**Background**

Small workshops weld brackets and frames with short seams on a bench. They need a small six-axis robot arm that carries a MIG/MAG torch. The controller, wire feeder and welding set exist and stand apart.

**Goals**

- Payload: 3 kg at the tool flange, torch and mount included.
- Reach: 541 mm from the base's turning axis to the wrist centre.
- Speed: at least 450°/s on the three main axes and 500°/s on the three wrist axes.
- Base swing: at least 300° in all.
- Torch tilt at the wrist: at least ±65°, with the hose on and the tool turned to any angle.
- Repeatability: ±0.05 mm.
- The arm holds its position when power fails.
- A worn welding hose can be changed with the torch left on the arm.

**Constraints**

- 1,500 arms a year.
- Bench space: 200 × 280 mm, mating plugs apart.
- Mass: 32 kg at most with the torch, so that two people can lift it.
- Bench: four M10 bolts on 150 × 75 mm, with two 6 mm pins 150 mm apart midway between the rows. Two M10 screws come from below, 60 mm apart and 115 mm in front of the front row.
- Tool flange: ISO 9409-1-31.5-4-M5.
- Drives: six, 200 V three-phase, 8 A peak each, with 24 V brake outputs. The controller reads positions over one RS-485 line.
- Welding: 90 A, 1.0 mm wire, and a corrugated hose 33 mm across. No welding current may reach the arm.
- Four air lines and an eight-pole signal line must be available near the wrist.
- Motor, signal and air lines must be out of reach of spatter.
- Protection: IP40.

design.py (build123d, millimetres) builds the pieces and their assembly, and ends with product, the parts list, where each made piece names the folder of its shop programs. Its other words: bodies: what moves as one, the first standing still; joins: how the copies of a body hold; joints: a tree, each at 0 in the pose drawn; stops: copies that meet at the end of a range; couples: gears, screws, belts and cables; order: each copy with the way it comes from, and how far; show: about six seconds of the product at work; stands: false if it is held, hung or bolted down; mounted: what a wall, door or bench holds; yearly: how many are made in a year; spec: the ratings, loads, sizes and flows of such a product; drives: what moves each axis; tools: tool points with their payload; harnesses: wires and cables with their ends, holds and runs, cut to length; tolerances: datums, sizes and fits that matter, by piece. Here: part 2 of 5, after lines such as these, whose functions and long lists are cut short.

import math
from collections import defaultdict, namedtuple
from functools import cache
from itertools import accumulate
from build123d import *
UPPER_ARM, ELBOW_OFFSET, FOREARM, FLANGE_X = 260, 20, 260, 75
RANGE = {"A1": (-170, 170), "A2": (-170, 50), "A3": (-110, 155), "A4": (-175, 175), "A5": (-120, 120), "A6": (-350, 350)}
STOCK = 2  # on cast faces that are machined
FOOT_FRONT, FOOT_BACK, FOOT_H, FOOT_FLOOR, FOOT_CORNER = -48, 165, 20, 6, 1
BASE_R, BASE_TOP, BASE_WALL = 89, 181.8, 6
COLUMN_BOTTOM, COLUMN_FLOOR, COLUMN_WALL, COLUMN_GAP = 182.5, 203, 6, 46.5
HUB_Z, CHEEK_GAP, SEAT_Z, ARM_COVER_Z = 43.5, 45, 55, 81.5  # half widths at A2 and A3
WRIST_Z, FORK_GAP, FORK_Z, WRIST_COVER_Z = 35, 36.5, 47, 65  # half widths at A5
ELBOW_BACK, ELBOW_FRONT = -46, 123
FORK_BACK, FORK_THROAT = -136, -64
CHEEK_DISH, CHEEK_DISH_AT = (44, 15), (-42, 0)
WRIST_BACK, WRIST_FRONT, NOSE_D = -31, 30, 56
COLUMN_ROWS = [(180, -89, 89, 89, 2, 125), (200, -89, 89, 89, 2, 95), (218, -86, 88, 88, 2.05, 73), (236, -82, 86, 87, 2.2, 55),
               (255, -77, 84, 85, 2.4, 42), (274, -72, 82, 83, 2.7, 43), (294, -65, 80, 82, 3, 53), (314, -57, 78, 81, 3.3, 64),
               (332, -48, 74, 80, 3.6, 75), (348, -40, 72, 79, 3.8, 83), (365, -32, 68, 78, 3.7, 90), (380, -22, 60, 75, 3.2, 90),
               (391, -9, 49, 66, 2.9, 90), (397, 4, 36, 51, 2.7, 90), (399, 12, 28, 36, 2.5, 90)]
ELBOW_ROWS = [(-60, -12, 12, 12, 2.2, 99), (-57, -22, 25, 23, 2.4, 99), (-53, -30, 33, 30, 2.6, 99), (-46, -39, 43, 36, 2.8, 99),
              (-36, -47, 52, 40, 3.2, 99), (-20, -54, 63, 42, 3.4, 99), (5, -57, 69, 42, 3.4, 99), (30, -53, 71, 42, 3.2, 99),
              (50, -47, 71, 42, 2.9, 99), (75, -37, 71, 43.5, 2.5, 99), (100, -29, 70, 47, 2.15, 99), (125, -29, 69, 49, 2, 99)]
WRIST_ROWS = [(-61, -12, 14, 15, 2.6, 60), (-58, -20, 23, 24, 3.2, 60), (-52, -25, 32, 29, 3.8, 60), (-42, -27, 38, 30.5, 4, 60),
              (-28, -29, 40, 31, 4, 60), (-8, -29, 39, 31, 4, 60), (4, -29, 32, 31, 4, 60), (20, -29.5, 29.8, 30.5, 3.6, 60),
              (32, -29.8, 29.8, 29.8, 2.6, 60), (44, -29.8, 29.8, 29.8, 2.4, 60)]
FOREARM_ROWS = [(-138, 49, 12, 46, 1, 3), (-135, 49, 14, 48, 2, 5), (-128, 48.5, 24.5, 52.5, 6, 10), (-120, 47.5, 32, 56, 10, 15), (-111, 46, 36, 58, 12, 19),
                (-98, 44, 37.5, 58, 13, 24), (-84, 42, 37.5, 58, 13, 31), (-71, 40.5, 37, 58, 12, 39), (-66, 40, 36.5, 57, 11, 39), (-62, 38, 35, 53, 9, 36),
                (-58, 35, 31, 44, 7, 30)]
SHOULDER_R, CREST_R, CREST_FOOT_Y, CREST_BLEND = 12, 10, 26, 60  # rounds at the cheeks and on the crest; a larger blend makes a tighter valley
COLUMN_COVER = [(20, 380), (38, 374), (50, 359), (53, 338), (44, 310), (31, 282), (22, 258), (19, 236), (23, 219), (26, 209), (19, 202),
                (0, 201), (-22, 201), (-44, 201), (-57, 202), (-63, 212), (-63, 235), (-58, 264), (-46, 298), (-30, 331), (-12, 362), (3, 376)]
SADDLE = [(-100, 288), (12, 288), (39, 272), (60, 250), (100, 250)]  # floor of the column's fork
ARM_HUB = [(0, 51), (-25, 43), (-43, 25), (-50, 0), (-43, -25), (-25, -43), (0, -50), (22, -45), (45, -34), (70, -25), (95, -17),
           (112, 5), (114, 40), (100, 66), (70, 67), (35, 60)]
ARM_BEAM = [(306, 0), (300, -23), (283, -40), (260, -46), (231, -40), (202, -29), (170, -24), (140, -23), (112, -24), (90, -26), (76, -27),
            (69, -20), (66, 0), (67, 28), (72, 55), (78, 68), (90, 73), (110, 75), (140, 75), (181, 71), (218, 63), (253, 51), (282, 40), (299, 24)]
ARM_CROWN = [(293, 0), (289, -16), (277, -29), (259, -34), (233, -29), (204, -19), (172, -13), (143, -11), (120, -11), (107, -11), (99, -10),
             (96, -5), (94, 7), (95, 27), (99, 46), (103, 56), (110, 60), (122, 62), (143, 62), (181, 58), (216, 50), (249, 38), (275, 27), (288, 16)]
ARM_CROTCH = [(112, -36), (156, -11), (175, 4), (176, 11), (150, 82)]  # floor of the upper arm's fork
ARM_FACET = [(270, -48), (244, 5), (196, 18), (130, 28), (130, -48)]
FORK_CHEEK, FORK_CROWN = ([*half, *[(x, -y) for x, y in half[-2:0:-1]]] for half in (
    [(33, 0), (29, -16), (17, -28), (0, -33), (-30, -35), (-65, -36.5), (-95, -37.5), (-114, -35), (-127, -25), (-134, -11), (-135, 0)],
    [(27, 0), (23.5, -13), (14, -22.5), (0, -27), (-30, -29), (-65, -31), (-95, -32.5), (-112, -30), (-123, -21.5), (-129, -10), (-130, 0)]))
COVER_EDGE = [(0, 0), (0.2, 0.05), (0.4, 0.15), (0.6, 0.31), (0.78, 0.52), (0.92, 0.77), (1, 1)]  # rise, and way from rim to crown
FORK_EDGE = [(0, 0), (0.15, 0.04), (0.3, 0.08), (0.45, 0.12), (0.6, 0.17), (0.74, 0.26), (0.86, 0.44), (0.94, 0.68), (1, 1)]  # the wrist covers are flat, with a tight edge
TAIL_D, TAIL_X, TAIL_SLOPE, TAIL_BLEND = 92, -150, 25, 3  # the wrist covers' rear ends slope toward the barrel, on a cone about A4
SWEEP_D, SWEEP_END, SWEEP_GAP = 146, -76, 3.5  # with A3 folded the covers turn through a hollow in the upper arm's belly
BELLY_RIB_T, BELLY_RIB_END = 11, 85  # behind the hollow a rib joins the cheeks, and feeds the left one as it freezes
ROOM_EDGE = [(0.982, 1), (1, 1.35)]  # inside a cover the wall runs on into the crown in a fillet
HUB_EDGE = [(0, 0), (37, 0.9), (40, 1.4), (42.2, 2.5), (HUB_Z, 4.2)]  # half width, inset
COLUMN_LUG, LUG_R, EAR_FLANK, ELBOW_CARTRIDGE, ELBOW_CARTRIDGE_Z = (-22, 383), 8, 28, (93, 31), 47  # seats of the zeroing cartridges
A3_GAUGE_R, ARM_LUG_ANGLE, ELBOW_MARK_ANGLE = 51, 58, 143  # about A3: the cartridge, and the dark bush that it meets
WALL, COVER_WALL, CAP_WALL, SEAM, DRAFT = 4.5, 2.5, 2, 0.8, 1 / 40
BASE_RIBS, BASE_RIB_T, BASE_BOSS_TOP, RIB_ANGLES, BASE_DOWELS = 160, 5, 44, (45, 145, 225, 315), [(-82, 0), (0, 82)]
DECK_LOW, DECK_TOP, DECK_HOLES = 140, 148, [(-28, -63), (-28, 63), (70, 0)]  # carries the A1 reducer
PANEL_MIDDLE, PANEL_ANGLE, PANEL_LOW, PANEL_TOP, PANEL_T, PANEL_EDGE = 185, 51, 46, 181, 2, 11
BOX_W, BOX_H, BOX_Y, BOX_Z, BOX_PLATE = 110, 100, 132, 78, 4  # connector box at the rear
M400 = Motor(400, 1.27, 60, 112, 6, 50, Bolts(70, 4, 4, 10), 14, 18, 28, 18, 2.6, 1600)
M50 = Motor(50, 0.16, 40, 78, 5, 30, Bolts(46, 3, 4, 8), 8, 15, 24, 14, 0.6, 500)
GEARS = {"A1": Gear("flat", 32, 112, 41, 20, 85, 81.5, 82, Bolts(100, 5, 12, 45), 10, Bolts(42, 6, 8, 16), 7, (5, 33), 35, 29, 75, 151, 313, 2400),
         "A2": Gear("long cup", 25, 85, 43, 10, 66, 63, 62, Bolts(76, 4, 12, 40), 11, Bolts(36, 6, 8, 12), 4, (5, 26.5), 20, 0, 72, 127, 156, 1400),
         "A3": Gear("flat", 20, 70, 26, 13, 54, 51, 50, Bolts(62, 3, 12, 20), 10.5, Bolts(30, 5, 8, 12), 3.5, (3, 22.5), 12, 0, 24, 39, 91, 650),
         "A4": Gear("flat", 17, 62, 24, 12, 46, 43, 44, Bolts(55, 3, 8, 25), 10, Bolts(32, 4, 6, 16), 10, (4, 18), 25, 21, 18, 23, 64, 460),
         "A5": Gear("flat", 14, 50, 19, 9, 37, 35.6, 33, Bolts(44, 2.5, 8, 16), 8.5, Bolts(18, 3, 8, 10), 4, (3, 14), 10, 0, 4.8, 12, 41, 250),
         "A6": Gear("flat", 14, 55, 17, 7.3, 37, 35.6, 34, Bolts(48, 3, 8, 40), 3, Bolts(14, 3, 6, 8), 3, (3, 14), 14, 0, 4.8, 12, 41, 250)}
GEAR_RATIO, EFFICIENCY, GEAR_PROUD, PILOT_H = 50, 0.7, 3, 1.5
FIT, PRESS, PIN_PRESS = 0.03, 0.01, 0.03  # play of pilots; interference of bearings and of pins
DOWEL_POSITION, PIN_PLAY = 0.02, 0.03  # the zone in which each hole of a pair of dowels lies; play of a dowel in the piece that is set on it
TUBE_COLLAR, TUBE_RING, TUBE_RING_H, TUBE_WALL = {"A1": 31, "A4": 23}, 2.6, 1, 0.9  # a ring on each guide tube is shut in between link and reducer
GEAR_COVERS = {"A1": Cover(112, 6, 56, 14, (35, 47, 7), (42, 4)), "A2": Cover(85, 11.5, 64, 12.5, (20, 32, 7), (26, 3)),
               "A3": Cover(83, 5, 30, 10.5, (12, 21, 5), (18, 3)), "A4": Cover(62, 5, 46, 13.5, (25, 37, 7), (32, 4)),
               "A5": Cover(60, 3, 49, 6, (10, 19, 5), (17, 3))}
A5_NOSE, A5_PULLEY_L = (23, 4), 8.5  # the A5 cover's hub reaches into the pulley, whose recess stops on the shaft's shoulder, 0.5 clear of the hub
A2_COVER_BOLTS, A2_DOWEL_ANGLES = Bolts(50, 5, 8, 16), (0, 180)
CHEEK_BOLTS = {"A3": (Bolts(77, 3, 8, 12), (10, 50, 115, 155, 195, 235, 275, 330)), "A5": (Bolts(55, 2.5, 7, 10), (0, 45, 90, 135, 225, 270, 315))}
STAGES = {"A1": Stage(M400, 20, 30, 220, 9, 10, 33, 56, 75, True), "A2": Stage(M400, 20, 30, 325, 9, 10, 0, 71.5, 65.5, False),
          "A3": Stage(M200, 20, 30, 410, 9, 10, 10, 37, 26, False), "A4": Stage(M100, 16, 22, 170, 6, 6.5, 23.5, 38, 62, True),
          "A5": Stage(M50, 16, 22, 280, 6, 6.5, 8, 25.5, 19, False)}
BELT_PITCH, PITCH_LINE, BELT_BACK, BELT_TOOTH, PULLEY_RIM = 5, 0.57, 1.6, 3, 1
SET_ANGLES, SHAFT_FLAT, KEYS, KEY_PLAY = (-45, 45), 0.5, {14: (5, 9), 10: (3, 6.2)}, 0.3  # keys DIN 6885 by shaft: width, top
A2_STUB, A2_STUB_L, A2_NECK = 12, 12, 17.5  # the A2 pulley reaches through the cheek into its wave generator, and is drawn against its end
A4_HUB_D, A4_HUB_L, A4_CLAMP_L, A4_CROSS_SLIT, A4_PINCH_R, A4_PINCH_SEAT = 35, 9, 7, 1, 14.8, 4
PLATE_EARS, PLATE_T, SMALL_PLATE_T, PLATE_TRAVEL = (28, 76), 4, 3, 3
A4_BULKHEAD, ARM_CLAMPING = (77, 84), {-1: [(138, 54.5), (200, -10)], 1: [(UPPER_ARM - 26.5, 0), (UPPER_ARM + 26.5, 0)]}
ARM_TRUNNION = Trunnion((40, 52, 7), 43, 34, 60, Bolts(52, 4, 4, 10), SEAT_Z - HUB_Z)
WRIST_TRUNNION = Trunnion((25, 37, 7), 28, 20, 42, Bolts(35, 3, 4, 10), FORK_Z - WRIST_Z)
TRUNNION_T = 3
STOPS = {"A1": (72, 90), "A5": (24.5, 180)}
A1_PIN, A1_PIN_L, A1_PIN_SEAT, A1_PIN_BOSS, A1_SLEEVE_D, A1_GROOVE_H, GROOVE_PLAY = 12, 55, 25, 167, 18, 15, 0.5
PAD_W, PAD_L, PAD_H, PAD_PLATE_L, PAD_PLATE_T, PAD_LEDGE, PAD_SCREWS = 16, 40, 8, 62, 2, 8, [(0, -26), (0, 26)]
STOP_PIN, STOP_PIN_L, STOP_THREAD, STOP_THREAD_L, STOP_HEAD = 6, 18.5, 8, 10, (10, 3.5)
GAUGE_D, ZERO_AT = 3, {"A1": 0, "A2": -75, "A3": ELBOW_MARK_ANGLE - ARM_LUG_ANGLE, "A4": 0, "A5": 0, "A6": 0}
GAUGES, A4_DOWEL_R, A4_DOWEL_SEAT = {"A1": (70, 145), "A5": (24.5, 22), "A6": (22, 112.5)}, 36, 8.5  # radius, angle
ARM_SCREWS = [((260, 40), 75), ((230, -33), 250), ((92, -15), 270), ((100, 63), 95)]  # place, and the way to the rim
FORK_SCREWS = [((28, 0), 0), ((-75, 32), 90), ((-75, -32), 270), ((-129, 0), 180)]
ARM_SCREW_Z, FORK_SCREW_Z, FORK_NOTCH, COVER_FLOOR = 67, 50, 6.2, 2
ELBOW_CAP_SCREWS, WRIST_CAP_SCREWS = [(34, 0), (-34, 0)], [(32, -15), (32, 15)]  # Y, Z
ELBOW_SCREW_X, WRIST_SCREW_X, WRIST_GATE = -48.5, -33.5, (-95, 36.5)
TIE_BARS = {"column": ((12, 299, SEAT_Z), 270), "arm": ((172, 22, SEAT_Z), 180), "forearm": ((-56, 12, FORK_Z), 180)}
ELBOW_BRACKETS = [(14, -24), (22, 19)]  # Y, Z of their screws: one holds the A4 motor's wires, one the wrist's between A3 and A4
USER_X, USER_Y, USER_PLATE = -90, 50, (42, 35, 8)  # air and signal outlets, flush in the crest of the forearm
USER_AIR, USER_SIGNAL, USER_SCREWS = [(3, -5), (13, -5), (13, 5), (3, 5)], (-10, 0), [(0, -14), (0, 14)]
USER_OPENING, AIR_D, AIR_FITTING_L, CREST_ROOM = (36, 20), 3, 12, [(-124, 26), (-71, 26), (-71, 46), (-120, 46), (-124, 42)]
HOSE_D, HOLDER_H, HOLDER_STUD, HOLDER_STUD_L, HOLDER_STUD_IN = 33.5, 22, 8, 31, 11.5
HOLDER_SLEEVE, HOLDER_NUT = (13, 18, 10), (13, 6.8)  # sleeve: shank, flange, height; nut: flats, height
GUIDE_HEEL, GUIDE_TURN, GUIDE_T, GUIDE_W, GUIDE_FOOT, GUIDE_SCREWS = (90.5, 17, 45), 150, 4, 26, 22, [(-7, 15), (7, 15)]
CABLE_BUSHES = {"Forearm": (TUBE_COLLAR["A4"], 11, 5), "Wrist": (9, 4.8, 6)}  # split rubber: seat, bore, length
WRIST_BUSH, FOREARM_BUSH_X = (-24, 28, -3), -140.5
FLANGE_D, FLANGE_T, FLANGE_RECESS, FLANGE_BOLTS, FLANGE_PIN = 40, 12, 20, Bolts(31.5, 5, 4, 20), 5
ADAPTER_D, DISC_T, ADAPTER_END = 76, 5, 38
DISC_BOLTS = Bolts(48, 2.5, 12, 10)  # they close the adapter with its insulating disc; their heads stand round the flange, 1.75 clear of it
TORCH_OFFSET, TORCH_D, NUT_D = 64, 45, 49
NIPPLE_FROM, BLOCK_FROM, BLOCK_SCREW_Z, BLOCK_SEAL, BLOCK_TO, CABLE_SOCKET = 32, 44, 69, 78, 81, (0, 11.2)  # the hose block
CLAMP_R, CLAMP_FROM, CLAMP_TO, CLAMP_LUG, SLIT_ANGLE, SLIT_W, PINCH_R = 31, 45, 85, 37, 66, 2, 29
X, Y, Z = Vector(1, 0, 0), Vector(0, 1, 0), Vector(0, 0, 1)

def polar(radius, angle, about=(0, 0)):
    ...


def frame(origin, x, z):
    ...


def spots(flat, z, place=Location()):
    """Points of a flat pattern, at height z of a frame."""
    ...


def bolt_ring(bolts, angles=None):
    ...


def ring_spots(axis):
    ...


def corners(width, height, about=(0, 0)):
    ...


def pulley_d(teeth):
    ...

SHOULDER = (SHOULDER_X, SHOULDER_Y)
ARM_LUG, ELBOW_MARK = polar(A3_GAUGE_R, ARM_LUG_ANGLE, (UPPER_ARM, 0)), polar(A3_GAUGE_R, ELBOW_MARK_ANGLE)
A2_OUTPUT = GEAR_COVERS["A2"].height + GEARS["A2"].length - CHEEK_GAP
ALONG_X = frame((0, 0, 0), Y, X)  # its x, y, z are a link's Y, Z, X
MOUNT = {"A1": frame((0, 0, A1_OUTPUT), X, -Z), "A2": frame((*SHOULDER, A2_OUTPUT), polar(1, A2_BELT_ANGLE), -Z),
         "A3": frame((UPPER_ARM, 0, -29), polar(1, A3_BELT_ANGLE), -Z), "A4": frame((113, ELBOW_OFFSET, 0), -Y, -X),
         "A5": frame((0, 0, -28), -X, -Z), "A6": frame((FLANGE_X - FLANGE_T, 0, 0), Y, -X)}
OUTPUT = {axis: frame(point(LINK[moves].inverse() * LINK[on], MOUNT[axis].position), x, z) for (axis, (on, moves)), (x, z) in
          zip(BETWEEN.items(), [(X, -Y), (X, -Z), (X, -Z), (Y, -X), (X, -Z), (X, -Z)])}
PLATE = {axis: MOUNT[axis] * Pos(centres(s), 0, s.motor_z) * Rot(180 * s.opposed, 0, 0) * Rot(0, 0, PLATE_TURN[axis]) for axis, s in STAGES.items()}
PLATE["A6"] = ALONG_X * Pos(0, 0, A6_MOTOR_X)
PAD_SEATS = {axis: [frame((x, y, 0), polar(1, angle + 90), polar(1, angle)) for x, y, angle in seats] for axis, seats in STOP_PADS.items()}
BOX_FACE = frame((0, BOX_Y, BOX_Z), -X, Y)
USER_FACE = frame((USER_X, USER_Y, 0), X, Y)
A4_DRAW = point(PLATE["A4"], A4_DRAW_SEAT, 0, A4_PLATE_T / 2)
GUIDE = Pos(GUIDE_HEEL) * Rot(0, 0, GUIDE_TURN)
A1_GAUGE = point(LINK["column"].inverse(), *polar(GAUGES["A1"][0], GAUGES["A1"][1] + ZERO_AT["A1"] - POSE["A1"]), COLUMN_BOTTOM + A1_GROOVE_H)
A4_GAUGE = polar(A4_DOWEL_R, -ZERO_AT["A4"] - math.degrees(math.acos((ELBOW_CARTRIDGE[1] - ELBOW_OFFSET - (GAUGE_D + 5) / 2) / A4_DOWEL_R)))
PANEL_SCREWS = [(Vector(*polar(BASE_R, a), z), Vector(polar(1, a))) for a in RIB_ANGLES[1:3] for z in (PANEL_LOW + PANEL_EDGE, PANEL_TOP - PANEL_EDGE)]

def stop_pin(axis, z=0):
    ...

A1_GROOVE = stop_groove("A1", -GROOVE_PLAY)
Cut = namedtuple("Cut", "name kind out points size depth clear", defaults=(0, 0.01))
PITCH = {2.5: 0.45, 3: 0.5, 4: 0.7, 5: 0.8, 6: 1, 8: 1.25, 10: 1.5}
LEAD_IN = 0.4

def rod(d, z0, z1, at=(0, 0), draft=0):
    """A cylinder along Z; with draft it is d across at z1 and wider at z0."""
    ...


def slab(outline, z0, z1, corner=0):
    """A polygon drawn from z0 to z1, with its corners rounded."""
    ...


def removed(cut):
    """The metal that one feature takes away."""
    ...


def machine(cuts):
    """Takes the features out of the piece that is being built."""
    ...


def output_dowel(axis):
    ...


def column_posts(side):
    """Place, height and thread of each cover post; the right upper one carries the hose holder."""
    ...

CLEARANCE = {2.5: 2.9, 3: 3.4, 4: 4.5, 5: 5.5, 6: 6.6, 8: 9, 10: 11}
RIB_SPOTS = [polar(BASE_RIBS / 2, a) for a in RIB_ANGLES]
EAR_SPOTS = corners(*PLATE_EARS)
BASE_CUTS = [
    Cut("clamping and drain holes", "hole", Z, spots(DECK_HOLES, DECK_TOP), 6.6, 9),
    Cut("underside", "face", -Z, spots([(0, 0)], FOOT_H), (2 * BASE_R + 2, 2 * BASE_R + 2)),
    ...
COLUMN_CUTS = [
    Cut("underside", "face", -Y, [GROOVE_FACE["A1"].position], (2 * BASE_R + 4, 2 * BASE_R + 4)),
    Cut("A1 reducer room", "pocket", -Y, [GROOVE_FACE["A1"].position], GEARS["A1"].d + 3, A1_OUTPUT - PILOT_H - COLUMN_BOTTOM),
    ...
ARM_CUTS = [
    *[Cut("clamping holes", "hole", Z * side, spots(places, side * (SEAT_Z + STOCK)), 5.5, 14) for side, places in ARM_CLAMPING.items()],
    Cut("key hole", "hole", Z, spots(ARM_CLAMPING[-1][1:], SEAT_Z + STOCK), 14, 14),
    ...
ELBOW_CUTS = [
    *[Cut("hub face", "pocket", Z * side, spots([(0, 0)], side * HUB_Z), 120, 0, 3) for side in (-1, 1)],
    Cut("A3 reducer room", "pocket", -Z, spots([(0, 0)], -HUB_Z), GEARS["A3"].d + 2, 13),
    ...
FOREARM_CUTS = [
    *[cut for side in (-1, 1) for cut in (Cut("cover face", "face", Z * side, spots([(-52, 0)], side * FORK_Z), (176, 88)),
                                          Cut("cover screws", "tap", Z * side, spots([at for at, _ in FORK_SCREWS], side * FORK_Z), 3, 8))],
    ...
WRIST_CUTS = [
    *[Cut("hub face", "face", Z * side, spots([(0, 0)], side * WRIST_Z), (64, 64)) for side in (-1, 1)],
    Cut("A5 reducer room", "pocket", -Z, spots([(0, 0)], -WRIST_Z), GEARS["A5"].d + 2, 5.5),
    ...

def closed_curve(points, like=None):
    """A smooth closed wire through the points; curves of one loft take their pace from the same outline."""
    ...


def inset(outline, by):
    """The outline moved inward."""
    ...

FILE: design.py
def stack(outline, levels):
    """A loft across the arm through (z, inset) levels of one outline."""
    curves = [closed_curve([(*p, z) for p in inset(outline, by)], outline).edge() for z, by in levels]
    return Solid.make_loft([Wire([curve.trim(k / 12, (k + 1) / 12) for k in range(12)]) for curve in curves], ruled=True)


def dome(rim, crown, z0, z1, wall=0, edge=COVER_EDGE):
    """A cover's body from its rim at z0 to its flat crown at z1; with a wall, the room under it."""
    side = math.copysign(1, z1 - z0)
    low, high = inset(rim, wall), inset(crown, wall / 3)
    z0, z1 = z0 - side * 0.2 * bool(wall), z1 - side * wall
    return Solid.make_loft([closed_curve([(a[0] + (b[0] - a[0]) * way, a[1] + (b[1] - a[1]) * way, z0 + (z1 - z0) * rise) for a, b in zip(low, high)], rim)
                            for rise, way in (edge[:-1] + ROOM_EDGE if wall else edge)])


def even_rows(rows, step=9):
    """Rows at even steps, on curves that pass through the given ones and never overshoot them."""
    gaps = [math.hypot(b[0] - a[0], max(abs(v - u) for u, v in zip(a[1:4], b[1:4]))) for a, b in zip(rows, rows[1:])]
    rates = [[(v - u) / h for u, v in zip(a, b)] for a, b, h in zip(rows, rows[1:], gaps)]
    slopes = [rates[0], *([2 * p * q / (p + q) if p * q > 0 else 0 for p, q in zip(a, b)] for a, b in zip(rates, rates[1:])), rates[-1]]
    count, out = round(sum(gaps) / step), []
    for i in range(count + 1):
        s, k = i * sum(gaps) / count, 0
        while k < len(gaps) - 1 and s > gaps[k]:
            s, k = s - gaps[k], k + 1
        t, h = s / gaps[k], gaps[k]
        out.append([(1 + 2 * t) * (1 - t) ** 2 * a + t * (1 - t) ** 2 * h * p + t * t * (3 - 2 * t) * b + t * t * (t - 1) * h * q
                    for a, b, p, q in zip(rows[k], rows[k + 1], slopes[k], slopes[k + 1])])
    return out


def section_points(x, y0, y1, half, n, flat, count=40, blend=22):
    """Points round one section: an ellipse (n = 2) or a fuller shape, blended into its flat."""
    middle, points = (y0 + y1) / 2, []
    for k in range(count):
        c, s = polar(1, 180 + 360 * (k + 0.5) / count)
        reach = ((abs(c) ** n + abs(s) ** n) ** (blend / n) + ((max(c, 0) * (y1 - middle) + 3 * DRAFT * abs(half * s)) / (flat - middle)) ** blend) ** (-1 / blend)
        draft = DRAFT * min(1, n - 2) * abs(half * s * reach)
        points.append(Vector(x, middle + (y1 - middle - draft) * c * reach, half * s * reach))
    return points


def hull(rows, wall=0, span=(-999, 999), upright=False):
    """A smooth solid along X (upright: along Y) through the rows; with a wall, the room inside it."""
    rows = even_rows(rows)
    grid, wires = [section_points(*row) for row in rows], []
    for i, (row, ring) in enumerate(zip(rows, grid)):
        points = []
        for k, p in enumerate(ring):
            normal = (ring[(k + 1) % len(ring)] - ring[k - 1]).cross(grid[min(i + 1, len(grid) - 1)][k] - grid[max(i - 1, 0)][k]).normalized()
            outward = (p - Vector(row[0], (row[1] + row[2]) / 2)).normalized()
            q = p - outward * (wall / max(abs(normal.dot(outward)), 0.33))
            points.append((q.Y, q.X, q.Z) if upright else q)
        if span[0] <= row[0] <= span[1]:
            wires.append(closed_curve(points))
    return Solid.make_loft(wires)


# ---------------------------------------------------------------- castings: a skin, less its sand cores, less the machined features
def span_x(x0, x1):
    return slab(corners(x1 - x0, 300, ((x0 + x1) / 2, 0)), -150, 150)


def sector(radius, half_angle, z0, z1):
    """The part of the base's left side that lies outside a radius."""
    with BuildPart() as part:
        with BuildSketch(Plane.XZ.rotated((0, 0, PANEL_MIDDLE - half_angle))):
            Polygon((radius, z0), (BASE_R + 12, z0), (BASE_R + 12, z1), (radius, z1), align=None)
        revolve(axis=Axis.Z, revolution_arc=2 * half_angle)
    return part.part


@cache
def base_skin():
    with BuildPart() as skin:
        with BuildSketch(Plane.XY.offset(FOOT_H - STOCK)):
            Circle(BASE_R)
        extrude(amount=BASE_TOP - FOOT_H + 2 * STOCK)
        with BuildSketch(Plane(BOX_FACE).offset(STOCK)):
            RectangleRounded(BOX_W, BOX_H, 8)
        extrude(amount=-90, taper=-1.5)
    return skin.part


@cache
def base_cores():
    inside, low, top = 2 * (BASE_R - BASE_WALL), FOOT_H - STOCK, BASE_TOP + STOCK
    pin, motor = stop_pin("A1")[0], PLATE["A1"].position
    with BuildPart() as core:
        add([rod(inside, low, DECK_LOW), rod(inside, DECK_TOP - 1, top), BOX_FACE * slab(corners(BOX_W - 12, BOX_H - 12), -80, STOCK, 18)])
        add(BOX_FACE * slab(corners(BOX_W - 10, BOX_H - 10), -72, -16, 5))  # behind the plate's screws the box's corners are hollow
        add(rod(GEARS["A1"].d + 5, DECK_LOW, DECK_TOP + STOCK), mode=Mode.SUBTRACT)  # reducer pad
        add([Rot(0, 0, angle) * slab(corners(16, BASE_RIB_T, (BASE_RIBS / 2, 0)), low, top, 2) for angle in RIB_ANGLES], mode=Mode.SUBTRACT)
        add([rod(17, low, BASE_BOSS_TOP, at) for at in RIB_SPOTS] + [rod(12, low, 36, at) for at in BASE_DOWELS], mode=Mode.SUBTRACT)
        add([Plane(at, z_dir=out).location * rod(11, -15, 0) for at, out in PANEL_SCREWS], mode=Mode.SUBTRACT)
        add(slab(corners(2 * A1_PIN, 3 * A1_PIN, (pin.X, pin.Y + A1_PIN / 2)), DECK_LOW - 6, A1_PIN_BOSS, 10), mode=Mode.SUBTRACT)  # stop pin boss
        add([rod(12, DECK_LOW, top, polar(GAUGES["A1"][0] + by, GAUGES["A1"][1])) for by in (0, 4)], mode=Mode.SUBTRACT)  # boss of the gauge hole
        add([rod(12, DECK_LOW, p.Z - STOCK, (p.X, p.Y), 3) for p in spots(EAR_SPOTS, PLATE_T, PLATE["A1"])], mode=Mode.SUBTRACT)
        add(rod(GEAR_COVERS["A1"].boss - 2 * STOCK, DECK_LOW - 1, DECK_TOP + 3))
        add(sector(BASE_R - 12, PANEL_ANGLE - 19, PANEL_LOW + 8, DECK_LOW - 3))  # service opening
        add(sector(BASE_R - PANEL_T, PANEL_ANGLE + 0.6, PANEL_LOW - 1, top))  # the panel lies flush
    return [core.part]


def pad_recess(seat, run_out=0):
    """The sand that forms a stop pad's seat; where the seat lies at an edge, it runs out so far along its X."""
    return seat * slab(corners(PAD_W + 2 + abs(run_out), PAD_PLATE_L + 2, (run_out / 2, 0)), 0, PAD_H, 3)


def pad_ledge(seat):
    """The metal under a stop pad's seat."""
    with BuildPart() as ledge:
        with BuildSketch(Plane(seat).offset(-PAD_LEDGE)):
            RectangleRounded(PAD_W + 2, PAD_PLATE_L + 2, 3)
        extrude(amount=PAD_LEDGE + 3, taper=-35)
    return ledge.part


def cartridge_ear(at, toward, face):
    """The lug of a zeroing cartridge, whose flanks run out into the left cheek."""
    with BuildPart() as ear:
        with BuildSketch(Plane.XY.offset(-face)), Locations(Pos(*at) * Rot(0, 0, toward - 45) * Pos(EAR_FLANK / 2, EAR_FLANK / 2)):
            RectangleRounded(EAR_FLANK + 2 * LUG_R, EAR_FLANK + 2 * LUG_R, LUG_R)
        extrude(amount=14, taper=-2)
    return ear.part


@cache
def column_hull(wall=0):
    return hull(COLUMN_ROWS, wall, (0, 396 - wall if wall else 999), upright=True)


def cover_prism(by, side, z0=40):
    """The column cover's outline, moved inward, from z0 outward."""
    return stack(COLUMN_COVER, [(side * z0, by - (80 - z0) / 50), (side * 104, by + 24 / 50)])


@cache
def column_skin():
    with BuildPart() as skin:
        add(column_hull())
        add([cartridge_ear(COLUMN_LUG, -45, SEAT_Z - 0.5), rod(2 * LUG_R - 2, -COLUMN_GAP, -SEAT_Z - STOCK, COLUMN_LUG, 2)])
    return skin.part


@cache
def column_cores():
    web, motor = SEAT_Z - 1, PLATE["A2"].position
    with BuildPart() as fork:
        add(slab([*SADDLE, (100, 415), (-100, 415)], -COLUMN_GAP, COLUMN_GAP, 8))
        add(rod(62, -COLUMN_GAP, STOCK - CHEEK_GAP, SHOULDER), mode=Mode.SUBTRACT)  # A2 reducer pad
        add([pad_recess(seat, run_out) for seat, run_out in zip(PAD_SEATS["A2"], (8, -8))])
    with BuildPart() as room:
        add(column_hull(COLUMN_WALL))
        for side in (-1, 1):
            add(cover_prism(3, side, web - 4))  # opening
        add(slab(corners(200, 40, (0, COLUMN_FLOOR - 20)), -110, 110), mode=Mode.SUBTRACT)  # floor
        add(upright(A1_GAUGE, Y) * rod(14, 0, 11.5, draft=3), mode=Mode.SUBTRACT)  # boss that guides the gauge pin
        add(slab([*((x - 1, y - 4) for x, y in SADDLE), (100, 415), (-100, 415)], -web, web), mode=Mode.SUBTRACT)  # saddle and inner cheek walls
        add([pad_ledge(seat) for seat in PAD_SEATS["A2"]], mode=Mode.SUBTRACT)
        add(slab(corners(200, 110, (0, 240)), -web, -web + 7), mode=Mode.SUBTRACT)  # wall of the A2 motor
        add(slab(corners(41, 86, (motor.X, motor.Y)), -SEAT_Z - STOCK, -web + 1, 6), mode=Mode.SUBTRACT)
        add(slab(corners(64, 62.5, (motor.X, motor.Y - 0.5)), -SEAT_Z - 4, -web + 9, 5))
        add(slab(corners(12, 18, (TIE_BARS["column"][0][0], 295)), web - 1, SEAT_Z + STOCK, 4), mode=Mode.SUBTRACT)
        for side in (-1, 1):
            add(rod(60, side * (web - 1), side * (SEAT_Z + STOCK), SHOULDER), mode=Mode.SUBTRACT)
            (at, z, m), *low = column_posts(side)
            add(rod(2.25 * m, side * (web - 1), side * (z + STOCK), at, 1.5), mode=Mode.SUBTRACT)  # post of the middle screw
            add([slab(corners(11, 36, (x, y - 12.5)), side * (z - 14), side * (z + STOCK), 5) for (x, y), z, _ in low], mode=Mode.SUBTRACT)
            add(cover_prism(-SEAM, side) - column_hull(COVER_WALL + 0.3))  # the cover lies flush, over a ledge
        add([rod(35, -SEAT_Z - 3, STOCK - CHEEK_GAP, SHOULDER), rod(39, COLUMN_GAP, SEAT_Z + 3, SHOULDER), OUTPUT["A1"] * rod(27, -10, 10)])
        add(OUTPUT["A1"] * rod(GEARS["A1"].d - 2, 29, PILOT_H + STOCK, draft=2))
    groove, = removed(Cut("A1 stop groove", "groove", -Y, A1_GROOVE, A1_SLEEVE_D - STOCK, A1_GROOVE_H - STOCK, 2 * STOCK))
    return [fork.part, room.part, groove]


def tail_cone(by=0):
    """The cone of the wrist covers' rear ends, moved so far outward."""
    return Pos(-by / math.sin(math.radians(TAIL_SLOPE)), 0) * ALONG_X * rod(TAIL_D, FLANGE_X, TAIL_X, draft=TAIL_SLOPE)


def cover_sweep(by):
    """In the upper arm: the room that the wrist covers turn through when A3 is folded, made so much wider."""
    with BuildPart() as sweep:
        add(tail_cone(by))
        add(ALONG_X * rod(SWEEP_D + 2 * by, TAIL_X, SWEEP_END), mode=Mode.INTERSECT)
    return Pos(UPPER_ARM, 0) * Rot(0, 0, -RANGE["A3"][1]) * Pos(FOREARM, ELBOW_OFFSET) * sweep.part


@cache
def arm_skin():
    with BuildPart() as skin:
        add(stack(ARM_BEAM, [(-SEAT_Z - STOCK, 0), (0, -1.1), (SEAT_Z + STOCK, 0)]))
        add(stack(ARM_HUB, [(-z, by) for z, by in HUB_EDGE[:0:-1]] + HUB_EDGE))
        add([rod(90, side * 40, side * (HUB_Z + STOCK), draft=3) for side in (-1, 1)])
        add(cartridge_ear(ARM_LUG, ARM_LUG_ANGLE + 180, SEAT_Z + STOCK))
        add(rod(44, -SEAT_Z - STOCK - 1, -SEAT_Z + 4, (192, 27), draft=10), mode=Mode.SUBTRACT)  # lightens the cheek
    return skin.part

@cache
def arm_cores():
    crotch, web = [*ARM_CROTCH, (150, 95), (325, 95), (325, -62), (112, -62)], A2_OUTPUT + GEARS["A2"].web - 0.5
    with BuildPart() as fork:
        add(slab(crotch, -CHEEK_GAP, CHEEK_GAP, 5))
        add(cover_sweep(SWEEP_GAP) & slab(corners(2 * UPPER_ARM, 2 * crotch[-1][1]), -CHEEK_GAP, CHEEK_GAP))  # hollow in the belly
        add([pad_recess(seat) for seat in PAD_SEATS["A3"]])
        add([rod(GEARS["A3"].d - 2 * STOCK, -SEAT_Z - 14, 0, (UPPER_ARM, 0)), rod(39, 0, SEAT_Z + 14, (UPPER_ARM, 0))])
    with BuildPart() as room:
        add(stack(ARM_BEAM[6:10] + ARM_BEAM[12:14] + ARM_BEAM[16:20], [(-CHEEK_GAP, 5.5), (CHEEK_GAP, 5.5)]))
        add(stack(ARM_HUB, [(-HUB_Z + 6, 6), (HUB_Z - 9, 6)]))
        add(slab([(x - 4, y + 2.5 if y < 8 else y - 1) for x, y in crotch], -60, 60), mode=Mode.SUBTRACT)  # wall of the fork
        add(cover_sweep(SWEEP_GAP + WALL), mode=Mode.SUBTRACT)  # wall of the hollow
        add(cover_sweep(SWEEP_GAP + BELLY_RIB_T) & span_x(0, BELLY_RIB_END), mode=Mode.SUBTRACT)  # rib behind it
        add([pad_ledge(seat) for seat in PAD_SEATS["A3"]], mode=Mode.SUBTRACT)
        add([rod(GEARS["A2"].d + 13, -60, web), rod(47, 0, web + STOCK)], mode=Mode.SUBTRACT)  # well of the A2 reducer
        add(slab([(15, -9), (75, 0), (75, 30), (15, 15)], 30, HUB_Z - 6.5, 4))  # channel for the harness
        add([rod(14, side * 38, side * 50, at) for at, _ in ARM_SCREWS[2:] for side in (-1, 1)], mode=Mode.SUBTRACT)
        add(PLATE["A3"] * slab(corners(63, 66), -14, 14, 5))  # motor opening
        add(slab([(78, 0), (145, -10), (158, 14), (146, 62), (112, 58), (80, 48)], 20, SEAT_Z + 14, 8))  # cable opening
        add(rod(44, 20, HUB_Z + 14))
    return [fork.part, room.part, rod(GEARS["A2"].d - 2, -HUB_Z - 14, A2_OUTPUT - PILOT_H - STOCK, draft=1) + rod(20, 0, web + STOCK, draft=2)]


@cache
def elbow_hull(wall=0):
    return hull(ELBOW_ROWS, wall)


@cache
def elbow_skin():
    with BuildPart() as skin:
        add(elbow_hull())
        add([rod(84, side * 16, side * (HUB_Z + STOCK), draft=2) for side in (-1, 1)])
        add([rod(15, -20, -HUB_Z - STOCK, ELBOW_MARK, 2), rod(11.5, -35, -ELBOW_CARTRIDGE_Z - STOCK, ELBOW_CARTRIDGE, 3)])
        with BuildSketch(Plane(GUIDE).offset(STOCK)), Locations((0, 14)):
            RectangleRounded(GUIDE_W, 16, 5)  # pad of the hose bracket
        extrude(amount=-14, taper=-3)
        add(span_x(ELBOW_BACK - STOCK, 200), mode=Mode.INTERSECT)
    return skin.part


@cache
def elbow_cores():
    with BuildPart() as room:
        add(hull(ELBOW_ROWS, WALL, (-56, 200)))
        add([rod(82, -60, -21), rod(84, HUB_Z - 9, 60), rod(12, -60, -30, ELBOW_MARK)], mode=Mode.SUBTRACT)  # hubs
        add(slab(corners(50, 36, (54, 8)), 31.5, 60), mode=Mode.SUBTRACT)  # rib from the cable hub to the bulkhead
        add(upright(A4_DRAW, Y) * rod(10, -1, 4), mode=Mode.SUBTRACT)  # boss of the tension screw
        add(span_x(A4_BULKHEAD[0] - STOCK, A4_BULKHEAD[1] + STOCK), mode=Mode.SUBTRACT)
        for (y, z), size in zip([*ELBOW_CAP_SCREWS, *ELBOW_BRACKETS], [(8, 0), (-8, 0), (0, -8), (0, 8)]):
            add(ALONG_X * slab(corners(8 + 2 * abs(size[0]), 8 + 2 * abs(size[1]), (y + size[0], z + size[1])), ELBOW_BACK - STOCK, ELBOW_BACK + 12, 3.5), mode=Mode.SUBTRACT)
        add([ALONG_X * rod(GEAR_COVERS["A4"].boss - 2 * STOCK, 70, 90, (ELBOW_OFFSET, 0)), rod(44, 20, HUB_Z + 14)])
    return [room.part, rod(GEARS["A3"].d - 3, -HUB_Z - 14, -30.5 - STOCK, draft=2)]


def wrapped(circles, angles):
    """How far a band that is drawn tight round the circles (y, z, radius) lies from the axis, at each of the angles."""
    sides = [(a, max(y * c + z * s + r for y, z, r in circles)) for a in range(360) for c, s in [polar(1, a)]]
    return [min(far / c for a, far in sides if (c := math.cos(math.radians(a - angle))) > 0.1) for angle in angles]


def forearm_section(x, barrel, cheek, crest, top, foot, wall, count=100):
    """The barrel, drawn out to the rims of both covers, with the crest blended on."""
    lean = math.degrees(math.atan2(FORK_Z, cheek) - math.acos(min(1, barrel / math.hypot(cheek, FORK_Z))))
    y, z = polar(-SHOULDER_R, lean, (cheek, FORK_Z))
    body = [(0, 0, barrel), *[(*at, SHOULDER_R) for at in corners(2 * y, 2 * z)]]
    ridge = [(0, 0, CREST_R), (crest - CREST_R + 2 * DRAFT * top, 0, CREST_R),
             *[(high, side * half, CREST_R) for high, half in ((crest - CREST_R, top), (CREST_FOOT_Y, foot)) for side in (-1, 1)]]
    angles = [90 + 360 * k / count for k in range(count)]
    reaches = zip(*[wrapped([(y, z, r - wall) for y, z, r in circles], angles) for circles in (body, ridge)])
    return closed_curve([(x, *polar((a ** CREST_BLEND + b ** CREST_BLEND) ** (1 / CREST_BLEND), angle)) for (a, b), angle in zip(reaches, angles)])


def forearm_hull(wall=0):
    return Solid.make_loft([forearm_section(*row, wall) for row in even_rows(FOREARM_ROWS, 4)])


@cache
def forearm_skin():
    face = FORK_Z + STOCK + 0.5
    with BuildPart() as skin:
        add(stack(FORK_CHEEK, [(-face - 12, 0.3), (0, -1), (face + 12, 0.3)]))
        add(slab([(FORK_THROAT - 16, -30), (FORK_THROAT + 14, -42), (50, -42), (50, 42), (FORK_THROAT + 14, 42), (FORK_THROAT - 16, 30)], -70, 70), mode=Mode.INTERSECT)  # the cheeks run out in the body
        add(forearm_hull())
        add(slab(corners(400, 200), -face, face), mode=Mode.INTERSECT)
        add(OUTPUT["A4"] * rod(52 + 2 * STOCK, -14, PILOT_H + STOCK))
        with BuildSketch(Plane.XY.offset(FORK_GAP + WALL + 1)), Locations(CHEEK_DISH_AT):  # under its cover the cable cheek is dished
            SlotOverall(*CHEEK_DISH, rotation=90)
        extrude(amount=10, taper=-20, mode=Mode.SUBTRACT)
    return skin.part


@cache
def forearm_cores():
    with BuildPart() as fork:
        add(Rot(90, 0, 0) * slab(corners(120, 2 * FORK_GAP, (FORK_THROAT + 60, 0)), -58, 58, 4))
        add([rod(GEARS["A5"].d - 2 * STOCK, -FORK_Z - 14, 0), rod(24, 0, FORK_Z + 14)])
    with BuildPart() as room:
        add(forearm_hull(WALL))
        add(slab([(-125, -50), (FORK_THROAT - WALL, -50), (FORK_THROAT - WALL, USER_Y - WALL), (-125, USER_Y - WALL)], -FORK_GAP, FORK_GAP, 3), mode=Mode.INTERSECT)
        add([USER_FACE * slab(corners(9, 20, (x, 1.4 * y)), -12, 0, 4) for x, y in USER_SCREWS], mode=Mode.SUBTRACT)  # bosses of the outlets' plate
        add(ALONG_X * rod(10, FORK_BACK, FORK_BACK + A4_DOWEL_SEAT + 4, A4_GAUGE), mode=Mode.SUBTRACT)  # boss of the zeroing dowel
        add(PLATE["A5"] * slab(corners(45, 42), -16, 14, 4))  # motor opening
        add(slab(corners(52, 50, (-96, 0)), 20, FORK_Z + 14, 10))  # cable opening
        add([ALONG_X * rod(37, -137, FORK_THROAT), ALONG_X * rod(18, -165, -130)])
        add(slab(CREST_ROOM, -USER_OPENING[1] / 2 - 1, USER_OPENING[1] / 2 + 1, 2))
        for (length, width), low, high in ((USER_OPENING, -5, 5), (USER_PLATE[:2], STOCK, 22)):
            add(USER_FACE * slab(corners(length - 2 * STOCK, width - 2 * STOCK), low, high, 4))  # opening and seat of the outlets
    return [fork.part, room.part]


@cache
def wrist_hull():
    return hull(WRIST_ROWS)


@cache
def wrist_skin():
    with BuildPart() as skin:
        add(wrist_hull())
        add([rod(60, 0, side * (WRIST_Z + STOCK), draft=1.2) for side in (-1, 1)])
        add(span_x(WRIST_BACK - STOCK, WRIST_FRONT + STOCK), mode=Mode.INTERSECT)
    return skin.part


@cache
def wrist_cores():
    with BuildPart() as room:
        with BuildSketch(Plane.XY.offset(-21.5)) as side:
            Polygon((-50, -23), (16, -23), (16, 23), (4, 26), (-10, 33), (-50, 33), align=None)
        extrude(amount=47)
        fillet([e for e in room.edges() if abs(e.tangent_at(0.5).X) > 0.5], 6)
        add([ALONG_X * slab(corners(20, 12, (y + 4, z)), WRIST_BACK - STOCK, 10, 5.5) for y, z in WRIST_CAP_SCREWS], mode=Mode.SUBTRACT)
        add(ALONG_X * slab(corners(14, 30, (WRIST_BUSH[1] + 3.5, 0)), WRIST_BUSH[0], WRIST_BUSH[0] + CABLE_BUSHES["Wrist"][2]), mode=Mode.SUBTRACT)  # web for the cable bush
        add([ALONG_X * slab(corners(M50.frame + 1.5, M50.frame + 1.5), 0, WRIST_FRONT + 14, 5), rod(29, 0, WRIST_Z + 14)])
    return [room.part, rod(GEARS["A5"].d - 3, -WRIST_Z - 14, -29.5 - STOCK, draft=2)]


def casting(skin, cores, cuts):
    with BuildPart() as housing:
        add(skin)
        for core in cores:
            add(core, mode=Mode.SUBTRACT, clean=False)
        machine(cuts)
    return housing.part


def make_base():
    return casting(base_skin(), base_cores(), BASE_CUTS)


def make_column():
    return casting(column_skin(), column_cores(), COLUMN_CUTS)


def make_upper_arm():
    return casting(arm_skin(), arm_cores(), ARM_CUTS)


def make_elbow_housing():
    return casting(elbow_skin(), elbow_cores(), ELBOW_CUTS)


def make_forearm():
    return casting(forearm_skin(), forearm_cores(), FOREARM_CUTS)


def make_wrist_body():
    return casting(wrist_skin(), wrist_cores(), WRIST_CUTS)


# ---------------------------------------------------------------- moulded covers: an outer body, less the room round its bosses, less the screw holes
Moulded = namedtuple("Moulded", "outer room bosses holes")


def screw_hole(m, z0, seat, z1, at):
    """A clearance hole from z0 to the head's seat, and the head's well from there to z1; at the hose holder they take its sleeve."""
    hole, well = (HOLDER_SLEEVE[0] + 0.6, HOLDER_SLEEVE[1] + 1) if m == HOLDER_STUD else (CLEARANCE[m], 1.5 * m + 2)
    return rod(hole, seat, z0, at, 0.6).fuse(rod(well, z1, seat, at, 1))


def rim_boss(at, toward, z0, z1, d):
    """A screw boss, tied to the cover's rim by a rib."""
    with BuildPart() as boss:
        with BuildSketch(Plane.XY.offset(z0)):
            SlotCenterPoint(polar(6, toward, at), at, 1.6)
        extrude(amount=z1 - z0, taper=-0.6)
        add(rod(d, z1, z0, at, 1))
    return boss.part


def rim_notch(at, toward, z0, z1, width):
    """The round-ended notch of a screw, which runs out through the cover's side."""
    with BuildPart() as notch:
        with BuildSketch(Plane.XY.offset(z0)):
            SlotCenterPoint(polar(6, toward, at), at, width)
        extrude(amount=z1 - z0, taper=-1)
    return notch.part


def column_shell(side):
    return Moulded(column_hull() & cover_prism(0, side), column_hull(COVER_WALL),
                 [rod(3 * m, side * 95, side * z, at, 1) for at, z, m in column_posts(side)],
                 [screw_hole(m, side * z, side * (z + COVER_FLOOR), side * 95, at) for at, z, m in column_posts(side)])


def arm_shell(side):
    z0, z1 = side * SEAT_Z, side * ARM_COVER_Z
    with BuildPart() as outer:
        add(dome(ARM_BEAM, ARM_CROWN, z0, z1))
        fade = Pos(130, 0, z1) * Rot(0, side * 0.35, 0) * Pos(-130, 0)  # the shallow facet on the crown runs out toward the shoulder
        add(fade * Solid.make_loft([Wire.make_polygon([(*p, side * z) for p in inset(ARM_FACET, -2 * z)]) for z in (0, 2)], True), mode=Mode.SUBTRACT)
    return Moulded(outer.part, dome(ARM_BEAM, ARM_CROWN, z0, z1, COVER_WALL),
                 [rim_boss(at, toward, z0, z1, 8.5) for at, toward in ARM_SCREWS],
                 [screw_hole(3, z0, side * ARM_SCREW_Z, z1 + side, at) for at, _ in ARM_SCREWS])


def wrist_shell(side):
    z0, seat, z1 = side * FORK_Z, side * FORK_SCREW_Z, side * WRIST_COVER_Z
    with BuildPart() as outer:
        add(dome(FORK_CHEEK, FORK_CROWN, z0, z1, 0, FORK_EDGE))
        add(tail_cone(), mode=Mode.INTERSECT)
        fillet(outer.faces().filter_by(GeomType.CONE).edges(), TAIL_BLEND)
    with BuildPart() as room:
        add(dome(FORK_CHEEK, FORK_CROWN, z0, z1, CAP_WALL, FORK_EDGE))
        add([rim_notch(at, toward, z0, z1, FORK_NOTCH + 3) for at, toward in FORK_SCREWS], mode=Mode.SUBTRACT)
        fillet([e for e in room.edges().filter_by(GeomType.BSPLINE) if e.bounding_box().size.Z > abs(z1 - z0) / 2], CAP_WALL / 2)
        add(tail_cone(-CAP_WALL), mode=Mode.INTERSECT)
    return Moulded(outer.part, room.part, [],
                 [rod(CLEARANCE[3], seat, z0, at, 0.6).fuse(rim_notch(at, toward, seat, z1 + side, FORK_NOTCH)) for at, toward in FORK_SCREWS])


def cap_shell(skin, rows, rim, screws, seat):
    """The rear end of a hull, cut off at its rim."""
    tip = rows[0][0]
    inner = [(x + CAP_WALL * max(0, (rim + 4 - x) / (rim + 4 - tip)), y0 + by, y1 - by, half - by, *rest)
             for k, (x, y0, y1, half, *rest) in enumerate(rows[:6]) for by in [CAP_WALL * min(1.1, k / 2.2)]]
    return Moulded(skin & span_x(tip - 5, rim), hull(inner) & span_x(tip - 5, rim + 0.2),
                 [ALONG_X * rod(9, tip - 1, rim, at, 1) for at in screws], [ALONG_X * screw_hole(3, rim, seat, tip - 1, at) for at in screws])


def elbow_shell():
    return cap_shell(elbow_hull(), ELBOW_ROWS, ELBOW_BACK, ELBOW_CAP_SCREWS, ELBOW_SCREW_X)


def wrist_cap_shell():
    return cap_shell(wrist_hull(), WRIST_ROWS, WRIST_BACK, WRIST_CAP_SCREWS, WRIST_SCREW_X)


def moulding(shell, *gate_land):
    """gate_land: a small flat on the rim, at which the gate is cut off"""
    with BuildPart() as cover:
        add(shell.outer)
        add(shell.room.cut(*shell.bosses) if shell.bosses else shell.room, mode=Mode.SUBTRACT)
        add(shell.holes, mode=Mode.SUBTRACT)
        for land in gate_land:
            add(land)
    return cover.part


def arm_gate(side, length):
    return slab(corners(5, length, (127, 73.8 + length / 2)), side * SEAT_Z, side * (SEAT_Z + 1.5))


def wrist_gate(length):
    return slab(corners(4, length, (WRIST_GATE[0], WRIST_GATE[1] + length / 2)), FORK_Z, FORK_Z + 1.2)


def elbow_gate(length):
    return slab(corners(1.5, 3, (ELBOW_BACK - 0.75, 2)), 34.5, 34.5 + length)


def make_left_column_cover():
    return moulding(column_shell(-1))


def make_right_column_cover():
    return moulding(column_shell(1))


def make_left_arm_cover():
    return moulding(arm_shell(-1), arm_gate(-1, 1.7))


def make_right_arm_cover():
    return moulding(arm_shell(1), arm_gate(1, 1.7))


def make_wrist_cover():
    return moulding(wrist_shell(1), wrist_gate(1.5))


def make_elbow_cap():
    return moulding(elbow_shell(), elbow_gate(1.5))


def make_wrist_cap():
    return moulding(wrist_cap_shell())


# ---------------------------------------------------------------- turned pieces
# From z = start, the outside and the inside step along as (diameter, up to z); a pair of diameters is a cone. An inside of diameter 0 is solid.
Round = namedtuple("Round", "start outside inside cuts threads edge", defaults=((), (), LEAD_IN))
Thread = namedtuple("Thread", "male d pitch z0 z1")


def steps_line(start, steps):
    line, z0 = [], start
    for d, z1 in steps:
        d0, d1 = d if isinstance(d, tuple) else (d, d)
        line += [p for p in ((d0 / 2, z0), (d1 / 2, z1)) if p not in line[-1:]]
        z0 = z1
    return line


def half_section(piece):
    """The (radius, z) outline of a round piece, its outer corners chamfered."""
    outside = steps_line(piece.start, piece.outside)
    sharp = outside + steps_line(piece.start, piece.inside or [(0, piece.outside[-1][1])])[::-1]
    outline = []
    for a, p, b in zip(sharp[-1:] + sharp[:-1], sharp, sharp[1:] + sharp[:1]):
        back, on = Vector(a) - Vector(p), Vector(b) - Vector(p)
        size = min(piece.edge, 0.3 * back.length, 0.3 * on.length)
        if p[0] and size and (p[0] > 4.5 or p in outside or p[1] in (piece.start, outside[-1][1])) and on.normalized().cross(back.normalized()).Z > 0.99:
            outline += [tuple(Vector(p) + leg.normalized() * size)[:2] for leg in (back, on)]
        else:
            outline.append(p)
    return outline


def turned(piece):
    with BuildPart() as part:
        with BuildSketch(Plane.XZ):
            Polygon(*half_section(piece), align=None)
        revolve(axis=Axis.Z)
        machine(piece.cuts)
    return part.part


def ring(outside, inside, z0, z1, edge=0.2):
    return turned(Round(z0, [(outside, z1)], [(inside, z1)], edge=edge))


def radial(name, kind, d, z, angles, size, depth):
    return [Cut(name, kind, Vector(polar(1, a)), [Vector(*polar(d / 2, a), z)], size, depth) for a in angles]


def flutes(name, count, root, width, z, depth, out=Z, first=0):
    return Cut(name, "flute", out, [spots([polar(r, first + 360 * k / count) for r in (root + width / 2, root + width)], z) for k in range(count)], width, depth)


def gear_cover(axis):
    """z = 0 lies on the reducer's circular spline."""
    gear, cover = GEARS[axis], GEAR_COVERS[axis]
    (bore, seat, width), recess = cover.bearing, PILOT_H
    outside = [(cover.d, cover.flange), (cover.boss - FIT, cover.height)] + [(A5_NOSE[0], cover.height + A5_NOSE[1])] * (axis == "A5")
    inside = [(gear.pilot, recess), (seat - PRESS, recess + width), (cover.seal[0], recess + width + cover.seal[1]), (bore + 2.5, outside[-1][1])]
    if axis in ("A1", "A4"):
        cuts = [Cut("ring screws", "hole", -Z, spots(ring_spots(axis), 0), CLEARANCE[gear.ring.m], cover.flange)]
    else:
        cuts = [Cut("ring screws", "tap", -Z, spots(bolt_ring(gear.ring), 0), gear.ring.m, (cover.height if axis == "A5" else cover.flange) + 1.5)]
    if axis == "A2":
        cuts += [Cut("cheek screws", "tap", Z, spots(bolt_ring(A2_COVER_BOLTS), cover.height), 5, 7.3),
                 Cut("dowels", "ream", Z, spots(bolt_ring(A2_COVER_BOLTS, A2_DOWEL_ANGLES), cover.height), 5 + PIN_PLAY, 7)]
    if axis in CHEEK_BOLTS:
        bosses = [at for at, _ in (ARM_SCREWS[:2] if axis == "A3" else FORK_SCREWS[:1])]
        notches = [Vector(p.X, p.Y, 0) for p in spots(bosses, 0, MOUNT[axis].inverse())]
        cuts += [Cut("cheek screws", "hole", -Z, spots(bolt_ring(*CHEEK_BOLTS[axis]), 0), CLEARANCE[CHEEK_BOLTS[axis][0].m], cover.flange),
                 *[Cut("room for the cover's bosses", "flute", out, [[p + Z * z + p.normalized() * k for k in (1.2, 5)] for p in notches], 12, cover.flange + 0.3)
                   for out, z in [(-Z, 0)] + [(Z, cover.height)] * (axis == "A5")]]
    return Round(0, outside, inside, cuts)


def set_screw(stage):
    return (4, 4) if stage.motor.frame == 60 else (3, 3)


def set_angles(teeth):
    """Both set screws lie in grooves, about a quarter turn apart, and end below their floors."""
    return SET_ANGLES[0], SET_ANGLES[0] + math.ceil(teeth / 4) * 360 / teeth


def pulley_seat(axis, driven=True):
    """From a pulley's rim: the start of its bore, its set screws and its end."""
    face = STAGES[axis].face
    if axis == "A5" and driven:
        return A5_NOSE[1], (A5_NOSE[1] + A5_PULLEY_L) / 2, A5_PULLEY_L
    return 0, PULLEY_RIM + face / 2, PULLEY_RIM + face + A4_HUB_L * (axis == "A4")


def rim_d(teeth):
    return round(pulley_d(teeth) + 3.5)


def pulley(axis, teeth, bore, driven=True):
    """Its one rim stands on z = 0."""
    d, (shoulder, screws_z, top) = pulley_d(teeth), pulley_seat(axis, driven)
    return Round(0, [(rim_d(teeth), PULLEY_RIM), (d, top)], [(A5_NOSE[0] + 1.5, shoulder)] * bool(shoulder) + [(bore, top)],
                 radial("set screw", "tap", d, screws_z, set_angles(teeth), set_screw(STAGES[axis])[0], (d - bore) / 2 + 2)
                 + [Cut("belt grooves", "teeth", Z, [Z * top], teeth, top - PULLEY_RIM)], edge=0.3)


A4_PINCH = frame((A4_PINCH_R, 0, A4_CLAMP_L / 2 - A4_HUB_L), X, -Y)


def a4_pulley():
    """Its teeth stand on z = 0, with the hub below."""
    stage = STAGES["A4"]
    return Round(-A4_HUB_L, [(A4_HUB_D, 0), (pulley_d(stage.large), stage.face)], [(stage.bore, stage.face)],
                 [Cut("belt grooves", "teeth", Z, [Z * stage.face], stage.large, stage.face),
                  Cut("pinch screw head", "flute", -Y, [spots([(0, 0), (6, 0)], A4_PINCH_SEAT + 9, A4_PINCH)], 5, 9),
                  Cut("pinch screw", "hole", -Y, spots([(0, 0)], A4_PINCH_SEAT, A4_PINCH), CLEARANCE[2.5], A4_PINCH_SEAT - 0.5),
                  Cut("pinch thread", "tap", -Y, [A4_PINCH.position], 2.5, 7, A4_PINCH_SEAT),
                  Cut("slit", "flute", -Z, [spots([(stage.bore / 2 - 1, 0), (A4_HUB_D / 2 + 2, 0)], -A4_HUB_L)], SLIT_W, A4_CLAMP_L + A4_CROSS_SLIT / 2)], edge=0.15)


def a2_pulley():
    plain = pulley("A2", STAGES["A2"].large, 0)
    top, tip = plain.outside[-1][1], -A2_NECK - A2_STUB_L
    flat = Cut("driving flat", "window", -Z, spots([(A2_STUB / 2 - 1 + 4, 0)], tip), (8, 16, 3.5), A2_STUB_L)
    return Round(tip, [(A2_STUB - FIT, -A2_NECK), (20, 0), *plain.outside], [(CLEARANCE[5], 5), (10, top)], [plain.cuts[-1], flat], edge=0.3)


def trunnion(size, *notch):
    """z = 0 lies on the cheek's face."""
    (bore, _, width), tip = size.bearing, -size.reach - size.bearing[2]
    return Round(tip, [(bore - 0.02, 0.5 - size.reach), (size.shoulder - FIT, 0), (size.flange, TRUNNION_T)],
                 [((size.bore + 3, size.bore), tip + 2), (size.bore, 0), ((size.bore, size.bore + 5), TRUNNION_T)],
                 [Cut("screws", "hole", Z, spots(bolt_ring(size.bolts), TRUNNION_T), CLEARANCE[size.bolts.m], TRUNNION_T),
                  Cut("jacking threads", "tap", Z, spots(bolt_ring(size.bolts, (90, 270)), TRUNNION_T), size.bolts.m, TRUNNION_T + 1.5), *notch])


def trunnion_liner(size):
    """Its bell mouth covers the trunnion's steel rim, where the harness turns."""
    tip, bore = -size.reach - size.bearing[2], size.bore - 3
    return Round(tip - 1, [(size.bearing[0] - 0.6, tip), ((size.bore + 2.8, size.bore + 0.08), tip + 1.8), (size.bore + 0.08, 0)],
                 [((bore + 6.5, bore + 2), tip + 0.4), ((bore + 2, bore), tip + 3), (bore, -3), ((bore, bore + 1.5), 0)], edge=0.3)


def guide_tube(axis, length):
    """z = 0 lies on the reducer's output."""
    d, collar = GEARS[axis].bore - 0.8, TUBE_COLLAR[axis]
    bore = d - 2 * TUBE_WALL
    return Round(-6, [(collar + 0.08, -TUBE_RING_H), (collar + TUBE_RING, 0), (d, length)], [((d + 0.3, bore), -3), (bore, length)], edge=0.3)


def nut(z0, z1, inside, cuts, threads=(), nose=()):
    return Round(z0, [(NUT_D, z1), *nose], inside, cuts, threads, edge=1)


TOOL_BOLTS, TOOL_PIN, ADAPTER_PIN = bolt_ring(FLANGE_BOLTS), bolt_ring(FLANGE_BOLTS, [0]), bolt_ring(FLANGE_BOLTS, [180])
CABLE_DEPTH, GAS_HOLE_Z = 13, 22.3
CABLE_SCREW = Vector(8.5, CABLE_SOCKET[1], BLOCK_FROM + CABLE_DEPTH / 2)
TURNED = {
    **{f"{axis} gear cover": gear_cover(axis) for axis in GEAR_COVERS},
    "A6 gear cover": Round(0, [(NOSE_D - FIT, 18)], [(GEARS["A6"].pilot, PILOT_H), (M50.pilot, 17.2), (M50.pilot + 2.6, 18)],  # the wrist's nose, which carries the motor
                           [Cut("ring screws", "hole", -Z, spots(ring_spots("A6")[::2], 0), CLEARANCE[3], 18),
                            Cut("short ring screws", "tap", -Z, spots(ring_spots("A6")[1::2], 0), 3, 7),
                            Cut("motor screws", "tap", Z, spots(bolt_ring(M50.bolts), 18), 3, 6)]),
    "Motor pulley 20": pulley("A1", STAGES["A1"].small, M400.shaft, driven=False),

    "Motor pulley 16": pulley("A5", STAGES["A5"].small, M50.shaft, driven=False),
    **{f"{axis} pulley": pulley(axis, STAGES[axis].large, STAGES[axis].bore) for axis in ("A1", "A3", "A5")},
    "A4 pulley": a4_pulley(),
    "A2 pulley": a2_pulley(),
    "Arm trunnion": trunnion(ARM_TRUNNION),
    "Trunnion liner": trunnion_liner(ARM_TRUNNION),
    "Wrist trunnion": trunnion(WRIST_TRUNNION, flutes("room for the stop screw's socket", 1, STOPS["A5"][0] - 8, 16, TRUNNION_T, TRUNNION_T + 0.3, first=STOPS["A5"][1])),
    "A1 guide tube": guide_tube("A1", 70),
    "A4 guide tube": guide_tube("A4", 56.5),
    "Stop screw": Round(-STOP_PIN_L, [(STOP_PIN, -STOP_THREAD_L), (STOP_THREAD, -2), (6.4, 0), (11.4, STOP_HEAD[1])], [],
                        threads=[Thread(True, STOP_THREAD, PITCH[STOP_THREAD], -STOP_THREAD_L, -2)]),
    # The hose holder's lock nut draws it on the column's post, metal on metal
    "Holder sleeve": Round(0, [(HOLDER_SLEEVE[0], COVER_FLOOR + 0.2), HOLDER_SLEEVE[1:]], [(HOLDER_STUD + 0.4, HOLDER_SLEEVE[2])], edge=0.2),
    # It guides the gauge pin, and is locked in its thread before the robot is calibrated.
    "Zeroing cartridge": Round(-8, [(6, -2), (4.6, 0), (10.4, 3), (8, 8), ((8, 6.5), 10)], [],
                               [Cut("spanner flats", "window", Z, spots([(-8.5, 0), (8.5, 0)], 3), (8, 14, 3.5), 2.2, 8), Cut("gauge pin", "ream", Z, [Z * 10], GAUGE_D, 18.5),
                                Cut("driver slot", "flute", Z, [spots([(0, -5), (0, 5)], 10)], 1.5, 1.5)],
                               [Thread(True, 6, 1, -8, -2)], 0.6),
    "Tool flange": Round(-FLANGE_T - PILOT_H, [(FLANGE_D, 1 - FLANGE_T), (44, -6), (FLANGE_D - 0.02, 0)], [(GEARS["A6"].hub, -FLANGE_T), (6, -9), (FLANGE_RECESS, 0)],
                         [Cut("tool screws", "tap", Z, spots(TOOL_BOLTS, 0), 5, 8), Cut("tool pin", "ream", Z, spots(TOOL_PIN, 0), FLANGE_PIN, 7),
                          Cut("output screws", "hole", Z, spots(bolt_ring(GEARS["A6"].output), -9), CLEARANCE[3], 3), output_dowel("A6"),
                          flutes("A6 gauge notch", 1, GAUGES["A6"][0] - GAUGE_D / 2, GAUGE_D, -FLANGE_T - PILOT_H, 8, -Z, GAUGES["A6"][1] - ZERO_AT["A6"])]),
    # No metal joins adapter and flange: each has a pin of its own in the disc, and the screws sit in insulating bushes.
    "Insulating disc": Round(-3, [(FLANGE_RECESS - 0.05, 0), (ADAPTER_D, DISC_T), (FLANGE_RECESS - 0.05, DISC_T + 3)], [],
                             [Cut("screws", "hole", Z, spots(TOOL_BOLTS, DISC_T), CLEARANCE[5], DISC_T),
                              Cut("adapter's screws", "hole", Z, spots(bolt_ring(DISC_BOLTS), DISC_T), CLEARANCE[DISC_BOLTS.m], DISC_T),
                              Cut("adapter's pin", "pocket", Z, spots(ADAPTER_PIN, DISC_T), FLANGE_PIN, 3.3), Cut("flange's pin", "pocket", -Z, spots(TOOL_PIN, 0), FLANGE_PIN, 3.3)]),
